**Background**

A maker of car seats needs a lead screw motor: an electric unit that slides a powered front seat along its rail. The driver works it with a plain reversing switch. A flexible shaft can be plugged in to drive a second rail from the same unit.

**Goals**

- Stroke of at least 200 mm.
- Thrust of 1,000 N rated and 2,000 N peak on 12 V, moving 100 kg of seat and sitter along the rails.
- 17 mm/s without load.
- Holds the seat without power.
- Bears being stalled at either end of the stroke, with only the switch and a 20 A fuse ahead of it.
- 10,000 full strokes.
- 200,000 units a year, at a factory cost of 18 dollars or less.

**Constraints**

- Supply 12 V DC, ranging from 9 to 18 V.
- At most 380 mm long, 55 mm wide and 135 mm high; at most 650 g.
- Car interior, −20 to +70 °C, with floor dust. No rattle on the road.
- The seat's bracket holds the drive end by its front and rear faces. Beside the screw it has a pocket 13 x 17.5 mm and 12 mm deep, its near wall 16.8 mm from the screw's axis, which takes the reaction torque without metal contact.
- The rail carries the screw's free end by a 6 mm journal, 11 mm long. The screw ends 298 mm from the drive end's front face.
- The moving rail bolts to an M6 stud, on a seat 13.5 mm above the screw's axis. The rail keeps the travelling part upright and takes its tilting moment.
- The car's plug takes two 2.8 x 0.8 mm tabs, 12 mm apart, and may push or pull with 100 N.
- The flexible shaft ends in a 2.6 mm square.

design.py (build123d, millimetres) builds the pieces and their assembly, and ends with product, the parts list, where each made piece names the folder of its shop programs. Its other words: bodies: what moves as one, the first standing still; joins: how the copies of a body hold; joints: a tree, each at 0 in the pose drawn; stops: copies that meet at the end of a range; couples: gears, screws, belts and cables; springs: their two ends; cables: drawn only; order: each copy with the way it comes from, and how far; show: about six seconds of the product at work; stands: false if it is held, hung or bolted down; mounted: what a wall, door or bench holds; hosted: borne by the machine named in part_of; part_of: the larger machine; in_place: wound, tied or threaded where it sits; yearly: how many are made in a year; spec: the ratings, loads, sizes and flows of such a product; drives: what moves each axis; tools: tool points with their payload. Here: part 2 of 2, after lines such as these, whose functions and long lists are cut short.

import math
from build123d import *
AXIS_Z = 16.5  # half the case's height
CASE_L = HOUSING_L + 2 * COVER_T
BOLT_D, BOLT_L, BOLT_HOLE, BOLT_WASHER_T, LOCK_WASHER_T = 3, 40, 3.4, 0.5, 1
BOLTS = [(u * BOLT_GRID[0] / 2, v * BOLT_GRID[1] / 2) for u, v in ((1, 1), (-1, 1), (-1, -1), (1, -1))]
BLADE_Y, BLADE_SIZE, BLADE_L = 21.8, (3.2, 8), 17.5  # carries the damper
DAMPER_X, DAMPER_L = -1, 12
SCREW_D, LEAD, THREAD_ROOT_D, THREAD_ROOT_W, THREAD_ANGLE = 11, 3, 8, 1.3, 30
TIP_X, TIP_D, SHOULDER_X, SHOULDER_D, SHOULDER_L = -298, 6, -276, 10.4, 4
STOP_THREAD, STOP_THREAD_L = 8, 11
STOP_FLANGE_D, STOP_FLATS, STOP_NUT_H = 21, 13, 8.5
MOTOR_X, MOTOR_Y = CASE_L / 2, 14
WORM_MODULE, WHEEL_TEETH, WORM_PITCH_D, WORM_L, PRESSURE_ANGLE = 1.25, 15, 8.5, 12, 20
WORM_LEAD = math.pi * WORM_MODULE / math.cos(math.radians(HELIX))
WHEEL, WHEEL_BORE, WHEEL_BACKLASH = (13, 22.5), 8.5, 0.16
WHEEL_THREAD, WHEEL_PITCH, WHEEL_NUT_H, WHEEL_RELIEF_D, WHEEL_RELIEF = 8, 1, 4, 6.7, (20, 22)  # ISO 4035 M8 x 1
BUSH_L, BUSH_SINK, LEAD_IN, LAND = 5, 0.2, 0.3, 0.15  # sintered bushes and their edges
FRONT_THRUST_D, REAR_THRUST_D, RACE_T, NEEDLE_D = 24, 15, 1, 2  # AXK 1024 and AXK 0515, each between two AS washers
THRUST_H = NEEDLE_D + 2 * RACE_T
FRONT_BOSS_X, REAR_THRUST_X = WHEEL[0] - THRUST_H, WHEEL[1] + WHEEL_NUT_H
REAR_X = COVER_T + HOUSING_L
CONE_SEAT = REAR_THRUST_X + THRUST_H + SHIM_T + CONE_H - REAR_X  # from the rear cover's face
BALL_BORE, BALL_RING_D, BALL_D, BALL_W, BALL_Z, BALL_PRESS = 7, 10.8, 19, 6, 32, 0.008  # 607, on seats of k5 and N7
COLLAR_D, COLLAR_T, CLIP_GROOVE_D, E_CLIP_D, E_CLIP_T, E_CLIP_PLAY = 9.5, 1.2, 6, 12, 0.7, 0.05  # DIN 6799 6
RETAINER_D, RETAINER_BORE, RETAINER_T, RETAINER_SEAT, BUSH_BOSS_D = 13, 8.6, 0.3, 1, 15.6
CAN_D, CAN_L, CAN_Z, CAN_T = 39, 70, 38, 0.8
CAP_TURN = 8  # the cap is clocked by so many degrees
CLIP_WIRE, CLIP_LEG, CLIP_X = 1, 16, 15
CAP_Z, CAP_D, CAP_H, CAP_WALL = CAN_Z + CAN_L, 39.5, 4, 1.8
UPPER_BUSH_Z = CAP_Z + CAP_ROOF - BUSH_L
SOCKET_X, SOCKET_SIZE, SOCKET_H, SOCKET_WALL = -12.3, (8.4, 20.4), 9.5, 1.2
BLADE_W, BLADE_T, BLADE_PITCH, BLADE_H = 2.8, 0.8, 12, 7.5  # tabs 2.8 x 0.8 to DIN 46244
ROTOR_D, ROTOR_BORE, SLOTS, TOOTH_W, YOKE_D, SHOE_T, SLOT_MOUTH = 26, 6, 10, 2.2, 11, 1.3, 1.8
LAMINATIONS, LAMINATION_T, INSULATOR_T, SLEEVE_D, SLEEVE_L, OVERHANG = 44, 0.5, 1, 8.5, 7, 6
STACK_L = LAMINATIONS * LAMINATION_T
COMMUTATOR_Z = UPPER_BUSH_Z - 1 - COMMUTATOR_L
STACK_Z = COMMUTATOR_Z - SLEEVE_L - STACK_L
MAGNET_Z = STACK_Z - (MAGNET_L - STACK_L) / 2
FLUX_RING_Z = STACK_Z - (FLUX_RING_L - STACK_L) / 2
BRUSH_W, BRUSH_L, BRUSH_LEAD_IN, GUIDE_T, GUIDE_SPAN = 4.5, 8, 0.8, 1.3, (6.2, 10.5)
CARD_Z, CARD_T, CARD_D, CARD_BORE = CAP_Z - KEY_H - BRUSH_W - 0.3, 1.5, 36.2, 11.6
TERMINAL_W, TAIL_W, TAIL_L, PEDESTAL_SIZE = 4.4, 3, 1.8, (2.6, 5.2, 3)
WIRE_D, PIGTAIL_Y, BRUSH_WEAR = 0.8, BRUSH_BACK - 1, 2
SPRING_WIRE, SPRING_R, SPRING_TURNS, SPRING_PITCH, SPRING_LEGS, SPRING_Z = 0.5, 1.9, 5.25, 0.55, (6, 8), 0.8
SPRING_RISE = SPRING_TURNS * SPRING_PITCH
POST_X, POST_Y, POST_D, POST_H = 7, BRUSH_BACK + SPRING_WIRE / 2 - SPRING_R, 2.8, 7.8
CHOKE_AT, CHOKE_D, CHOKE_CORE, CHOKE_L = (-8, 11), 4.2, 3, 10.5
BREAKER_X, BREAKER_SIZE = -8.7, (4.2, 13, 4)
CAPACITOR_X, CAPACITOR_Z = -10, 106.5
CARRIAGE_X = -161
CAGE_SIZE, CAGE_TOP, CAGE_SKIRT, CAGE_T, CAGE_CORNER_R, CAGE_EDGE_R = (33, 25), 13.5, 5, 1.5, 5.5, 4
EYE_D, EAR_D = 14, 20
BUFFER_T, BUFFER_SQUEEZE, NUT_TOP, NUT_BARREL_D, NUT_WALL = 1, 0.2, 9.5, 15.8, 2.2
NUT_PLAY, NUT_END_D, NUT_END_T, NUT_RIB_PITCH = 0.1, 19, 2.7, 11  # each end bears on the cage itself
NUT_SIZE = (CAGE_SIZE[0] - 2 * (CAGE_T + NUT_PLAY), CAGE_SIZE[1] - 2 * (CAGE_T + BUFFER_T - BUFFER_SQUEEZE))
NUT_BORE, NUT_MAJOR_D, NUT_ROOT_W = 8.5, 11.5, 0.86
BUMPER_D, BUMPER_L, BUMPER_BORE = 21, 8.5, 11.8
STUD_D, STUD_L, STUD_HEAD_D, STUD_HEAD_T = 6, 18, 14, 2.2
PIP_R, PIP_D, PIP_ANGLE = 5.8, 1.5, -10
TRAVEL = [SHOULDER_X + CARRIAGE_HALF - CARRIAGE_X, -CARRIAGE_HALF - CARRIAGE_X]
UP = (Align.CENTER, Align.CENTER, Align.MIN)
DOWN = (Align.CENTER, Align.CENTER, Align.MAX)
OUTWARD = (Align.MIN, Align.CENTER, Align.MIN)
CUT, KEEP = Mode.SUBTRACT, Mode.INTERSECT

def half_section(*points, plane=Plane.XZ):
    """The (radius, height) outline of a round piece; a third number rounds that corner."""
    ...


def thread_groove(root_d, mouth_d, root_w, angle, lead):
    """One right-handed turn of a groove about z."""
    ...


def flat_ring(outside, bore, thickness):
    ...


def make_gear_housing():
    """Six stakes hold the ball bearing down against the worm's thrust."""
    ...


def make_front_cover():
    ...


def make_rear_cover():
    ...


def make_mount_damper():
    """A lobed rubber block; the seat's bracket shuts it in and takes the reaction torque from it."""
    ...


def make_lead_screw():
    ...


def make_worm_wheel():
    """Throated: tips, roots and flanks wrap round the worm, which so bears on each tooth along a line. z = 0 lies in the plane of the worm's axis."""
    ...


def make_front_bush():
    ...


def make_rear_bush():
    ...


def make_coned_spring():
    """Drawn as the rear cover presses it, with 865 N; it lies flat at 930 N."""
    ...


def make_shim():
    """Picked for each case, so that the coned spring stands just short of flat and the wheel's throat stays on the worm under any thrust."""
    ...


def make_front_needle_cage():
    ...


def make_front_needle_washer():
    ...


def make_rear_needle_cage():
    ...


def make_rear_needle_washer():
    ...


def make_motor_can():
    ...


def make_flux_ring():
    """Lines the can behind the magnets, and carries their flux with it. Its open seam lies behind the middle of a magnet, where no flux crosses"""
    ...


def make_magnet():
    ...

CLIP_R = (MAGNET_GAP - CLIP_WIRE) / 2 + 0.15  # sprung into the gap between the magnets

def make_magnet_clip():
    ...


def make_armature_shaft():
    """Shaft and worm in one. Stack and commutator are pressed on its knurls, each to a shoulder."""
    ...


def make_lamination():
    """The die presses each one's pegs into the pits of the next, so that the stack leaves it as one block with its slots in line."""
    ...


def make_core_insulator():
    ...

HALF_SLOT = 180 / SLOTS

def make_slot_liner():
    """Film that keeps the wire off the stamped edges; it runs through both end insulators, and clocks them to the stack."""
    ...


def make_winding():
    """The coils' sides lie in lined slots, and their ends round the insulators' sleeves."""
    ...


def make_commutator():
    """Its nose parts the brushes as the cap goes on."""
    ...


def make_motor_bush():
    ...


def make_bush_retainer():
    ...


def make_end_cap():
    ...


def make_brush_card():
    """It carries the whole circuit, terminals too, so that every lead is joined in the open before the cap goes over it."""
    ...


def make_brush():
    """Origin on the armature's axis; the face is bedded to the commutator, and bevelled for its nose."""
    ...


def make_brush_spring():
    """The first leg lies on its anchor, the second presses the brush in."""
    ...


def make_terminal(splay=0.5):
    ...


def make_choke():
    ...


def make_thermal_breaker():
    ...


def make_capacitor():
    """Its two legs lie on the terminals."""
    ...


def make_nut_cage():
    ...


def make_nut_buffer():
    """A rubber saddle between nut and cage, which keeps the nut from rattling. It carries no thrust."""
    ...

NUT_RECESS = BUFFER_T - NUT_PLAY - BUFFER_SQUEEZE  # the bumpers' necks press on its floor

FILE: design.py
def nut_blank():
    """A barrel in an open frame, between two end plates that fit the cage's end walls and corners; two ribs back their upper halves."""
    (length, width), half = NUT_SIZE, NUT_SIZE[0] / 2
    barrel, end, recess, lean = NUT_BARREL_D / 2, NUT_END_D / 2, EYE_D / 2 + 0.6, math.tan(math.radians(0.6))
    side = [(width / 2 - lean * NUT_WALL, -NUT_WALL), (width / 2, 0), (width / 2 - lean * NUT_TOP, NUT_TOP)]
    spool = [(half - NUT_END_T - 0.6, barrel), (half - NUT_END_T, end), (half, end), (half, 0)]
    with BuildPart() as nut:
        with BuildSketch(Plane.YZ):
            Polygon(*side, *[(-y, z) for y, z in reversed(side)], align=None)
        extrude(amount=half, both=True)
        with BuildSketch(Plane.XY.offset(NUT_TOP)):
            with GridLocations(half - NUT_END_T + NUT_WALL / 2, 0, 2, 1):
                Rectangle(half - NUT_END_T - NUT_WALL / 2, 2 * width)
            with GridLocations(0, NUT_RIB_PITCH, 1, 2):
                Rectangle(length, NUT_WALL, mode=CUT)
        extrude(amount=NUT_TOP, dir=(0, 0, -1), taper=1, mode=CUT)
        revolve(half_section(*spool, *[(-x, r) for x, r in reversed(spool)], plane=Plane.XY), Axis.X)
        with BuildSketch():
            RectangleRounded(length, CAGE_SIZE[1] - 2 * (CAGE_T + NUT_PLAY), CAGE_CORNER_R - CAGE_T - NUT_PLAY)
        extrude(amount=EAR_D, both=True, mode=KEEP)
        with Locations(Plane.YZ.offset(half), Plane.YZ.offset(-half)):
            Cylinder(recess, 2 * NUT_RECESS, mode=CUT)
    return nut.part


def make_drive_nut():
    groove = thread_groove(NUT_MAJOR_D, NUT_BORE - 0.4, NUT_ROOT_W, THREAD_ANGLE, LEAD)
    floor = NUT_SIZE[0] / 2 - NUT_RECESS
    mouth = [(floor - 1.2, NUT_BORE / 2), (floor, NUT_MAJOR_D / 2 + 0.15), (floor, 0)]
    with BuildPart() as nut:
        add(nut_blank())
        revolve(half_section(*mouth, *[(-x, r) for x, r in reversed(mouth)]), Axis.X, mode=CUT)
        with Locations(*[Plane.YZ.offset((SHOULDER_X - CARRIAGE_X) % LEAD + (k + 0.5) * LEAD) for k in range(-6, 4)]):
            add(groove, mode=CUT, clean=False)
    return nut.part


def make_bumper():
    """z = 0 lies on the cage's end; the barbed neck snaps through its eye."""
    bore, neck = BUMPER_BORE / 2, EYE_D / 2
    with BuildPart() as bumper:
        revolve(half_section((bore, BUMPER_L), (BUMPER_D / 2, BUMPER_L), (BUMPER_D / 2, 0), (neck, 0), (neck, -CAGE_T), (neck + 0.5, -CAGE_T),
                             (neck + 0.5, -CAGE_T - 0.3), (neck - 0.2, -CAGE_T - BUFFER_T), (bore, -CAGE_T - BUFFER_T)), Axis.Z)
        fillet(bumper.edges().filter_by(GeomType.CIRCLE).group_by(SortBy.RADIUS)[-1], 0.8)
    return bumper.part


# ---------------------------------------------------------------- standard parts
def make_stud():
    """Weld screw; z = 0 is the face of the head, whose three pips enter the cage's holes."""
    with BuildPart() as stud:
        Cylinder(STUD_HEAD_D / 2, STUD_HEAD_T, align=DOWN)
        Cylinder(STUD_D / 2, STUD_L, align=UP)
        chamfer(stud.edges().group_by(Axis.Z)[-1], 0.6)
        with PolarLocations(PIP_R, 3, PIP_ANGLE):
            Cylinder(PIP_D / 2 - 0.05, 0.8, align=UP)
    return stud.part


def make_stop_nut():
    corner, flat = STOP_FLATS / math.sqrt(3), STOP_FLATS / 2
    with BuildPart() as nut:
        with BuildSketch():
            RegularPolygon(corner, 6)
        extrude(amount=STOP_NUT_H)
        revolve(half_section((flat - 0.2, STOP_NUT_H), (corner + 0.2, STOP_NUT_H), (corner + 0.2, STOP_NUT_H - 0.8)), Axis.Z, mode=CUT)
        revolve(half_section((0, 0), (STOP_FLANGE_D / 2 - 0.3, 0), (STOP_FLANGE_D / 2, 0.3), (STOP_FLANGE_D / 2, 1.5), (flat - 0.3, 3.3), (0, 3.3)), Axis.Z)
        Hole(STOP_THREAD / 2)
    return nut.part


def make_case_screw():
    with BuildPart() as screw:
        Cylinder(2.8, 2.4, align=UP)
        fillet(screw.edges().group_by(Axis.Z)[-1], 1.3)
        Cylinder(BOLT_D / 2, BOLT_L, align=DOWN)
        chamfer(screw.edges().group_by(Axis.Z)[0], 0.35)
        with BuildSketch(Plane.XZ, Plane.YZ):  # cross recess
            Polygon((-0.5, 0.8), (0.5, 0.8), (1.5, 2.5), (-1.5, 2.5), align=None)
        extrude(amount=0.35, both=True, mode=CUT)
    return screw.part


def make_case_washer():
    return flat_ring(7, 3.2, BOLT_WASHER_T)


def make_lock_washer():
    """Pressed flat."""
    with BuildPart() as washer:
        add(flat_ring(5.6, 3.1, LOCK_WASHER_T))
        Box(BOLT_D, 0.3, LOCK_WASHER_T, align=OUTWARD, mode=CUT)
    return washer.part


def make_wheel_nut():
    with BuildPart() as nut:
        with BuildSketch():
            RegularPolygon(6.5, 6, major_radius=False)
        extrude(amount=WHEEL_NUT_H)
        revolve(half_section((0, 0), (6.4, 0), (7.6, 0.8), (7.6, WHEEL_NUT_H - 0.8), (6.4, WHEEL_NUT_H), (0, WHEEL_NUT_H)), Axis.Z, mode=KEEP)
        Hole(WHEEL_THREAD / 2)
    return nut.part


def make_inner_ring():
    return flat_ring(BALL_RING_D, BALL_BORE, BALL_W)


def make_outer_ring():
    with BuildPart() as ring:
        add(flat_ring(BALL_D, BALL_RING_D + 0.1, BALL_W))
        chamfer(ring.edges().filter_by(GeomType.CIRCLE).group_by(SortBy.RADIUS)[-1], 0.3)
    return ring.part


def make_e_clip():
    with BuildPart() as clip:
        add(flat_ring(E_CLIP_D, CLIP_GROOVE_D, E_CLIP_T))
        Box(E_CLIP_D, 5.3, E_CLIP_T, align=OUTWARD, mode=CUT)
    return clip.part


# ---------------------------------------------------------------- places
FLIP = Rot(180, 0, 0)
CARRIAGE = Location((CARRIAGE_X, 0, AXIS_Z))


def on_screw(x, y=0, z=0):
    """A piece's z along the screw's axis, so far off it."""
    return Location(Plane((x, y, AXIS_Z + z), x_dir=(0, 1, 0), z_dir=(1, 0, 0)))


def on_motor(z, turn=0):
    return Location((MOTOR_X, MOTOR_Y, z), turn)


def in_cap(x, y, z):
    return on_motor(z, CAP_TURN) * Pos(x, y)


def lead_wire(d, finish, *points):
    """A wire under the cap, through points about the motor's axis."""
    return {"d": d, "finish": finish, "through": [["frame", list(in_cap(*at).position), list(Vector(way).rotate(Axis.Z, CAP_TURN))] for at, way in points]}


CLIP_PLACES = [on_motor(STACK_Z + CLIP_R, CAP_TURN + angle) * Pos(CLIP_X, 0) for angle in (0, 180)]
SPRING_PLACES = [in_cap(POST_X, POST_Y, CARD_Z + SPRING_Z), in_cap(POST_X, -POST_Y, CARD_Z + SPRING_Z + SPRING_RISE) * FLIP]

if __name__ == "__main__":
    lamination, insulator, liner, magnet, clip = make_lamination(), make_core_insulator(), make_slot_liner(), make_magnet(), make_magnet_clip()
    brush, brush_spring, terminal, choke = make_brush(), make_brush_spring(), make_terminal(), make_choke()
    case_screw, case_washer, lock_washer, bumper = make_case_screw(), make_case_washer(), make_lock_washer(), make_bumper()
    assembly = Compound(children=[
        Location((MOTOR_X, 0, 0)) * make_gear_housing(),  # Gear housing-1
        on_screw(0) * make_front_cover(),  # Front cover-1
        on_screw(REAR_X) * make_rear_cover(),  # Rear cover-1
        *[on_screw(CASE_L, y, z) * case_washer for y, z in BOLTS],  # Case washer
        *[on_screw(CASE_L + BOLT_WASHER_T, y, z) * lock_washer for y, z in BOLTS],  # Lock washer
        *[on_screw(CASE_L + BOLT_WASHER_T + LOCK_WASHER_T, y, z) * case_screw for y, z in BOLTS],  # Case screw
        on_screw(DAMPER_X, BLADE_Y) * make_mount_damper(),  # Mount damper-1
        on_screw(0) * make_lead_screw(),  # Lead screw-1
        on_screw(MOTOR_X) * make_worm_wheel(),  # Worm wheel-1
        on_screw(SHOULDER_X) * FLIP * make_stop_nut(),  # Stop nut-1
        on_screw(WHEEL[1]) * make_wheel_nut(),  # Wheel nut-1
        on_screw(FRONT_BOSS_X - BUSH_SINK - BUSH_L) * make_front_bush(),  # Front bush-1
        on_screw(FRONT_BOSS_X) * make_front_needle_cage(),  # Front needle cage-1
        on_screw(WHEEL[0] - RACE_T) * make_front_needle_washer(),  # Front needle washer-1
        on_screw(REAR_THRUST_X) * make_rear_needle_washer(),  # Rear needle washer-1
        on_screw(REAR_THRUST_X + THRUST_H) * FLIP * make_rear_needle_cage(),  # Rear needle cage-1
        on_screw(REAR_THRUST_X + THRUST_H) * make_shim(),  # Shim-1
        on_screw(REAR_X + CONE_SEAT) * FLIP * make_coned_spring(),  # Coned spring-1
        on_screw(REAR_X + CONE_SEAT + BUSH_SINK) * make_rear_bush(),  # Rear bush-1
        on_motor(AXIS_Z, -90) * make_armature_shaft(),  # Armature shaft-1
        on_motor(BALL_Z) * make_inner_ring(),  # Inner ring-1
        on_motor(BALL_Z) * make_outer_ring(),  # Outer ring-1
        on_motor(BALL_Z + BALL_W + E_CLIP_PLAY) * make_e_clip(),  # E clip-1
        *[on_motor(STACK_Z + k * LAMINATION_T) * lamination for k in range(LAMINATIONS)],  # Lamination
        on_motor(STACK_Z) * FLIP * insulator,  # Core insulator-1
        on_motor(STACK_Z + STACK_L) * insulator,  # Core insulator-2
        *[on_motor(STACK_Z - INSULATOR_T, (2 * k + 1) * HALF_SLOT) * liner for k in range(SLOTS)],  # Slot liner
        on_motor(STACK_Z + STACK_L / 2) * make_winding(),  # Winding-1
        on_motor(COMMUTATOR_Z) * make_commutator(),  # Commutator-1
        on_motor(UPPER_BUSH_Z) * make_motor_bush(),  # Motor bush-1
        on_motor(UPPER_BUSH_Z - RETAINER_T) * make_bush_retainer(),  # Bush retainer-1
        on_motor(CAN_Z) * make_motor_can(),  # Motor can-1
        on_motor(FLUX_RING_Z, CAP_TURN + 90) * make_flux_ring(),  # Flux ring-1
        *[on_motor(MAGNET_Z, CAP_TURN + angle) * magnet for angle in (0, 180)],  # Magnet
        *[place * clip for place in CLIP_PLACES],  # Magnet clip
        in_cap(0, 0, CAP_Z) * make_end_cap(),  # End cap-1
        in_cap(0, 0, CARD_Z) * make_brush_card(),  # Brush card-1
        *[on_motor(CARD_Z, CAP_TURN + angle) * brush for angle in (0, 180)],  # Brush
        *[place * brush_spring for place in SPRING_PLACES],  # Brush spring
        *[in_cap(SOCKET_X, side * BLADE_PITCH / 2, CARD_Z) * terminal for side in (1, -1)],  # Terminal
        *[in_cap(CHOKE_AT[0], side * CHOKE_AT[1], CARD_Z) * choke for side in (1, -1)],  # Choke
        in_cap(BREAKER_X, 0, CARD_Z) * make_thermal_breaker(),  # Thermal breaker-1
        in_cap(CAPACITOR_X, 0, CAPACITOR_Z) * make_capacitor(),  # Capacitor-1
        CARRIAGE * make_nut_cage(),  # Nut cage-1
        CARRIAGE * Pos(0, 0, CAGE_TOP - CAGE_T) * make_stud(),  # Stud-1
        CARRIAGE * make_nut_buffer(),  # Nut buffer-1
        CARRIAGE * make_drive_nut(),  # Drive nut-1
        on_screw(CARRIAGE_X + CAGE_SIZE[0] / 2) * bumper,  # Bumper-1
        on_screw(CARRIAGE_X - CAGE_SIZE[0] / 2) * FLIP * bumper,  # Bumper-2
    ])


def made(name, material, finish, **words):
    return name, {"folder": name.lower().replace(" ", "_"), "material": material, "finish": finish, **words}


def copies(name, count):
    return [f"{name}-{k + 1}" for k in range(count)]


def put(what, way, travel, **words):
    return {"put": what if isinstance(what, list) else [what], "from": way, "travel": travel, **words}


X, Z, FRONT, BELOW = [1, 0, 0], [0, 0, 1], [-1, 0, 0], [0, 0, -1]
STACK, LINERS = copies("Lamination", LAMINATIONS), copies("Slot liner", SLOTS)
LUG_X, LUG_Z = SOCKET_X + BLADE_T / 2, CARD_Z + PEDESTAL_SIZE[2] + 2.5  # where the leads are welded to the terminals
STUD_SEAT = [CARRIAGE_X, 0, AXIS_Z + CAGE_TOP]
THRUST, FREE_RPM = 1000, 5090  # newtons, rated; the armature's speed without load
FRONT_THRUST = "needle thrust bearing AXK 1024 between two washers AS 1024, 10 x 24 x 4"
REAR_THRUST = "needle thrust bearing AXK 0515 between two washers AS 0515, 5 x 15 x 4"

product = {
    "name": "Car seat lead screw motor",
    "yearly": 200000,
    "pieces": dict([
        made("Gear housing", "aluminium A380", "aluminium", set=True),
        made("Front cover", "aluminium A380", "aluminium"),
        made("Rear cover", "aluminium A380", "aluminium"),
        made("Mount damper", "rubber NBR", "#98948f rubber"),
        made("Lead screw", "steel C45", "steel"),
        made("Worm wheel", "phosphor bronze", "bronze"),
        made("Front bush", "sintered bronze", "bronze"),
        made("Rear bush", "sintered bronze", "bronze"),
        made("Armature shaft", "steel C45", "steel"),
        made("Lamination", "electrical steel M400-50A", "steel"),  # sold with its insulating coat
        made("Core insulator", "PA6-GF30", "#d8d2c0 plastic"),
        made("Slot liner", "PET", "white plastic"),
        made("Motor bush", "sintered bronze", "bronze"),
        made("Bush retainer", "spring steel", "steel"),
        made("Motor can", "steel DC01", "#4b484b paint", set=True),
        made("Flux ring", "galvanised steel DX51D", "zinc steel"),
        made("Magnet clip", "spring steel", "steel", flexible=True),
        made("End cap", "PBT-GF30 V0", "#c2bab8 plastic"),
        made("Brush card", "PBT-GF30 V0", "black plastic"),
        made("Brush spring", "spring steel", "steel", flexible=True),
        made("Terminal", "brass C260", "tin", set=True),
        made("Nut cage", "structural steel S355", "zinc steel"),
        made("Nut buffer", "rubber NBR", "black rubber"),
        made("Drive nut", "PA6-GF30", "#d8d2c0 plastic"),  # conditioned to 2% of water before it is fitted
        made("Bumper", "rubber NBR", "black rubber"),  # 90 Shore A, for the stalls at the ends of the stroke
    ]) | {
        "Case screw": {"bought": "pan head screw DIN 7985 M3x40", "material": "steel", "finish": "steel", "grams": 2,
                       "threads": [{"male": True, "d": BOLT_D, "pitch": 0.5, "from": [0, 0, -20], "to": [0, 0, -BOLT_L]}]},
        "Case washer": {"bought": "ISO7089 M3"},
        "Lock washer": {"bought": "spring lock washer DIN 7980 M3", "material": "spring steel", "finish": "steel", "grams": 0.1},
        "Wheel nut": {"bought": "ISO4035 M8x1"},
        "Inner ring": {"bought": "BEARING 607", "grams": 1.9},
        "Outer ring": {"bought": "BEARING 607", "grams": 5.6},  # with balls, cage and shields
        "E clip": {"bought": "DIN6799 6"},
        "Front needle cage": {"bought": FRONT_THRUST, "material": "steel", "finish": "steel", "grams": 5.9},
        "Front needle washer": {"bought": FRONT_THRUST, "material": "steel", "finish": "steel", "grams": 2.9},
        "Rear needle cage": {"bought": REAR_THRUST, "material": "steel", "finish": "steel", "grams": 2},
        "Rear needle washer": {"bought": REAR_THRUST, "material": "steel", "finish": "steel", "grams": 1.2},
        "Stop nut": {"bought": "wide flange nut M8, flange 21, thread coated with locking adhesive to DIN 267-27", "material": "steel", "finish": "zinc steel", "grams": 9,
                     "threads": [{"male": False, "d": STOP_THREAD, "pitch": 1.25, "from": [0, 0, 0], "to": [0, 0, STOP_NUT_H]}]},
        "Stud": {"bought": "weld screw M6x18 8.8, three pips under a head of 14 x 2.2", "material": "steel", "finish": "zinc steel", "grams": 5.5,
                 "threads": [{"male": True, "d": STUD_D, "pitch": 1, "from": [0, 0, 2], "to": [0, 0, STUD_L]}], "hosted": True},
        "Shim": {"bought": "precision shim ring 5 x 15 x 0.1, from a set of 0.05 to 0.45 in steps of 0.05", "material": "steel", "finish": "steel", "grams": 0.12},
        "Coned spring": {"bought": "disc spring DIN 2093 B 20 x 10.2 x 0.8", "material": "spring steel", "finish": "blackened steel", "grams": 1.5},

        "Magnet": {"bought": "ferrite arc magnet Y40, motor stator segment R17.65 x R13.5 x 23", "material": "ferrite", "finish": "#303032 plastic", "grams": 16.6},
        "Winding": {"bought": "motor armature winding 12 V, enamelled copper wire 0.425, 10 coils of 26 turns", "material": "copper", "finish": "copper", "grams": 30},
        "Commutator": {"bought": "hook commutator, 10 bars, 10 x 5 x 12", "material": "copper", "finish": "copper", "grams": 3},
        "Brush": {"bought": "copper-graphite brush 4.5 x 4.5 x 8 with pigtail", "material": "graphite", "finish": "#3a302c plastic", "grams": 0.6},
        "Choke": {"bought": "rod-core choke 3.3 uH 8 A, 25 A for 5 s", "material": "copper", "finish": "copper", "grams": 0.8},
        "Thermal breaker": {"bought": "self-heating bimetal thermal cut-out 18 V 120 C: holds 3 A, opens after 60 s at 7 A and 5 s at 15 A, breaks 30 A", "material": "steel", "finish": "tin", "grams": 0.8},
        "Capacitor": {"bought": "ceramic capacitor 100 nF 100 V", "material": "ceramic", "finish": "#2a62b8 plastic", "grams": 0.2},
    },
    "bodies": {
        "frame": ["Gear housing-1"],
        "carriage": ["Nut cage-1", "Stud-1", "Nut buffer-1", "Drive nut-1", "Bumper-1", "Bumper-2"],
        "screw": ["Lead screw-1", "Worm wheel-1", "Wheel nut-1", "Front needle washer-1", "Rear needle washer-1", "Stop nut-1"],
        "armature": ["Armature shaft-1", "Inner ring-1", "E clip-1", *STACK, *copies("Core insulator", 2), *LINERS, "Winding-1", "Commutator-1"],
    },
    "joins": [
        ["Outer ring-1", "Gear housing-1", "press"],
        ["Gear housing-1", "Outer ring-1", "stake"],
        ["Mount damper-1", "Gear housing-1", "press"],
        ["Front bush-1", "Front cover-1", "press"],
        ["Rear bush-1", "Rear cover-1", "press"],
        ["Worm wheel-1", "Lead screw-1", "press"],  # the knurl takes the torque, the wheel nut the thrust
        # Tightened to 7 N m, then its crown is squeezed onto the thread. With the adhesive it holds over 8 N m; a bumper drags it with 2.3 at a stall.
        ["Stop nut-1", "Lead screw-1", "crimp"],
        *[[name, "Armature shaft-1", "press"] for name in ("Inner ring-1", *STACK, "Commutator-1")],
        *[[lower, upper, "press"] for lower, upper in zip(STACK, STACK[1:])],  # by their pegs
        ["E clip-1", "Armature shaft-1", "snap"],
        ["Winding-1", "Commutator-1", "solder"],  # fused under the hooks by current
        ["Motor can-1", "Gear housing-1", "crimp"],
        ["Motor can-1", "End cap-1", "crimp"],
        ["Flux ring-1", "Motor can-1", "glue"],  # with the magnets' heat-cured epoxy
        *[[name, "Flux ring-1", "glue"] for name in copies("Magnet", 2)],
        *[[name, "End cap-1", "press"] for name in ("Motor bush-1", "Bush retainer-1")],
        *[[name, "Brush card-1", "stake"] for name in copies("Terminal", 2)],
        ["Brush card-1", "End cap-1", "weld"],  # ultrasonic, at the three posts
        *[["Capacitor-1", name, "solder"] for name in copies("Terminal", 2)],
        *[[name, "Brush card-1", "glue"] for name in (*copies("Choke", 2), "Thermal breaker-1")],
        ["Stud-1", "Nut cage-1", "weld"],  # plug welds on the three pips
        *[[name, "Nut cage-1", "snap"] for name in copies("Bumper", 2)],
    ],
    "joints": [
        {"name": "slide", "type": "slide", "on": "frame", "moves": "carriage", "at": [CARRIAGE_X, 0, AXIS_Z], "axis": X, "range": TRAVEL},
        {"name": "screw", "type": "hinge", "on": "frame", "moves": "screw", "at": [MOTOR_X, 0, AXIS_Z], "axis": X},
        {"name": "armature", "type": "hinge", "on": "frame", "moves": "armature", "at": [MOTOR_X, MOTOR_Y, BALL_Z + BALL_W / 2], "axis": Z},
    ],
    # 5090 rpm / 15 = 339 rpm at the screw, 17 mm/s at the stud, 13 s from end to end. Power runs from armature to slide; listed from the slide back
    "couples": [
        {"follows": "screw", "drive": "slide", "ratio": -360 / LEAD, "between": ["Lead screw-1", "Drive nut-1"]},
        {"follows": "armature", "drive": "screw", "ratio": -WHEEL_TEETH, "between": ["Armature shaft-1", "Worm wheel-1"]},
    ],
    "springs": [{"copy": f"Brush spring-{k}", "from": ["frame", list((place * Pos(SPRING_R, -SPRING_LEGS[0], 0)).position)],
                 "to": ["frame", list((place * Pos(-SPRING_LEGS[1], SPRING_R, SPRING_RISE)).position)]} for k, place in enumerate(SPRING_PLACES, 1)]
    + [{"copy": f"Magnet clip-{k}", "from": ["frame", list((place * Pos(0, -CLIP_R, CLIP_LEG)).position)],
        "to": ["frame", list((place * Pos(0, CLIP_R, CLIP_LEG)).position)]} for k, place in enumerate(CLIP_PLACES, 1)],
    "stops": [
        {"joint": "slide", "at": TRAVEL[0], "between": ["Bumper-2", "Stop nut-1"]},
        {"joint": "slide", "at": TRAVEL[1], "between": ["Bumper-1", "Front cover-1"]},
    ],
    # Mesh, needles and thread run in 4 g of synthetic grease: friction 0.08 in the mesh (63% efficient) and 0.12 in the thread (1.1 N m a kN).
    # A seat's usual 250 N takes 2.4 A at 15 mm/s; the rated 1 kN takes 6.6 A at 10 mm/s, and warms the winding 20 K a stroke.
    # It may be stalled at either end, on a plain switch: 0.29 N m at the worm is 2.8 N m and 2.5 kN at the screw (2 kN with a quarter more friction),
    # and 285 N at the mesh. That is 95 MPa at the root of one bronze tooth (150 on 18 V), and 30% of the ball bearing's static rating.
    # Without power the screw locks itself, and the worm and the brushes' drag back it up. The speed is that without load.
    "drives": [{"joint": "slide", "by": ["Magnet-1", "Winding-1"], "rated": THRUST, "peak": 2 * THRUST, "speed": round(FREE_RPM / WHEEL_TEETH * LEAD / 60)}],
    "tools": [{"on": "Stud-1", "at": STUD_SEAT, "payload_kg": 100}],  # seat and sitter, pushed along their rails
    # Supply: one rail, 12 V (9 to 18) through the car's 20 A fuse and the seat's reversing switch; 1 A free, 15 A at the start and stalled, until the breaker opens.
    # Terminal-1, Choke-1, Brush-1, commutator and winding, Brush-2, Choke-2, Thermal breaker-1, Terminal-2; the capacitor lies across the terminals.
    # There is no brake, encoder, sensor or fan.
    "cables": [
        lead_wire(WIRE_D, "copper", ((LUG_X, BLADE_PITCH / 2 + 1.5, LUG_Z), (0.6, 0.6, -0.5)), ((-9.7, 9.8, CARD_Z + 1), (0.3, 0.3, -0.9))),
        *[lead_wire(WIRE_D, "copper", ((CHOKE_AT[0] + 1.9, side * CHOKE_AT[1], CARD_Z + CHOKE_L - 0.5), (0.7, 0, -0.7)),
                    ((-BRUSH_W / 2, side * PIGTAIL_Y, CARD_Z + BRUSH_W / 2), (0.7, 0, -0.7))) for side in (1, -1)],
        lead_wire(WIRE_D, "copper", ((CHOKE_AT[0] - 0.2, 1.9 - CHOKE_AT[1], CARD_Z + 3), (-0.2, 1, 0)), ((BREAKER_X, -BREAKER_SIZE[1] / 2, CARD_Z + 3), (-0.2, 1, 0))),
        lead_wire(WIRE_D, "copper", ((BREAKER_X, -4.5, CARD_Z + BREAKER_SIZE[2]), (-0.7, -0.3, 0.6)), ((LUG_X, -BLADE_PITCH / 2, LUG_Z), (-0.9, -0.4, 0.2))),
    ],
    "order": [
        {"put": ["Gear housing-1"]},
        {"group": "stack", "steps": [{"put": STACK[:1]}, *[put(name, Z, 2) for name in STACK[1:]]]},  # in the stamping die
        {"group": "rotor", "steps": [
            {"put": ["Armature shaft-1"]},
            put(["Inner ring-1", "Outer ring-1"], Z, 85),
            put("E clip-1", FRONT, 12),
            put("Core insulator-1", Z, 60),
            put("@stack", Z, 55),
            put("Core insulator-2", Z, 35),
            put(LINERS, Z, 30),
            put("Commutator-1", Z, 25),  # clocked to the slots by the press's nest
            {"put": ["Winding-1"], "in_place": "wound"}]},
        {"group": "front", "steps": [{"put": ["Front cover-1"]}, put("Front bush-1", X, 10)]},
        {"group": "spindle", "steps": [
            {"put": ["Lead screw-1"]},
            put("@front", X, 40),  # over the journals only, never over the thread
            put(["Front needle cage-1", "Front needle washer-1"], X, 30),
            put("Worm wheel-1", X, 25),
            put("Wheel nut-1", X, 15)]},  # 12 N m, with locking adhesive
        put("@spindle", FRONT, 35),  # before the worm, which the throat can't pass
        put(["Rear needle washer-1", "Rear needle cage-1"], X, 15),
        put("Shim-1", X, 15),  # gauged from the housing's rear face to the thrust washer
        {"group": "rear", "steps": [{"put": ["Rear cover-1"]}, put("Rear bush-1", FRONT, 10), put("Coned spring-1", FRONT, 5)]},
        put("@rear", X, 15),
        # while the nest holds both covers on their pilots, the worm is screwed into mesh; a split punch under the winding presses the outer ring home, and stakes it
        put("@rotor", Z, 40, lead=WORM_LEAD, at=[MOTOR_X, MOTOR_Y, AXIS_Z]),
        put(copies("Case washer", 4), X, 10),
        put(copies("Lock washer", 4), X, 10),
        put(copies("Case screw", 4), X, 50),
        # ring and magnets are set and glued on a mandrel that is keyed in the can's notches; its shoulders give their depth, and a blade clocks the ring's seam
        {"group": "field", "steps": [{"put": ["Motor can-1"]}, put("Flux ring-1", Z, 55), put(copies("Magnet", 2), Z, 55), put(copies("Magnet clip", 2), Z, 55)]},
        put("@field", Z, 80),
        {"group": "brush gear", "steps": [
            {"put": ["Brush card-1"]},
            put(copies("Terminal", 2), Z, 15),
            put(["Choke-1", "Choke-2", "Thermal breaker-1"], Z, 15),
            put("Capacitor-1", Z, 20),
            put(copies("Brush", 2), Z, 15),  # their pigtails let them come in 2 mm, no further than the commutator's nose parts them
            put(copies("Brush spring", 2), Z, 15)]},
        {"group": "cap", "steps": [
            {"put": ["End cap-1"]},
            put("Motor bush-1", BELOW, 15),
            put("Bush retainer-1", BELOW, 15),
            put("@brush gear", BELOW, 25)]},
        put("@cap", Z, 25),
        {"group": "carriage", "steps": [
            {"put": ["Nut cage-1"]},
            put("Stud-1", BELOW, 45),
            put("Nut buffer-1", BELOW, 30),
            put("Drive nut-1", BELOW, 30),
            put("Bumper-1", X, 10),
            put("Bumper-2", FRONT, 10)]},
        put("@carriage", FRONT, 168, lead=LEAD, at=[CARRIAGE_X, 0, AXIS_Z]),
        put("Stop nut-1", FRONT, 30),
        put("Mount damper-1", FRONT, 15),
    ],
    "show": [{"move": {"slide": mm}, "seconds": seconds} for mm, seconds in ((TRAVEL[1] - 2, 2), (TRAVEL[0] + 2, 3), (0, 1.5))],
    "stands": False,
    "mounted": ["Gear housing-1"],  # the seat's bracket holds the case by both covers and the damper, and its rail carries the screw's tip
    "part_of": "car seat",
    "spec": {"size": [340, None, 122], "grams": 500, "volts": 12, "hot": {"Thermal breaker-1": 120}, "mates": [["Stud-1", "M6"]],
             "loads": [{"on": "Stud-1", "newtons": THRUST, "way": X, "at": STUD_SEAT}]},
}
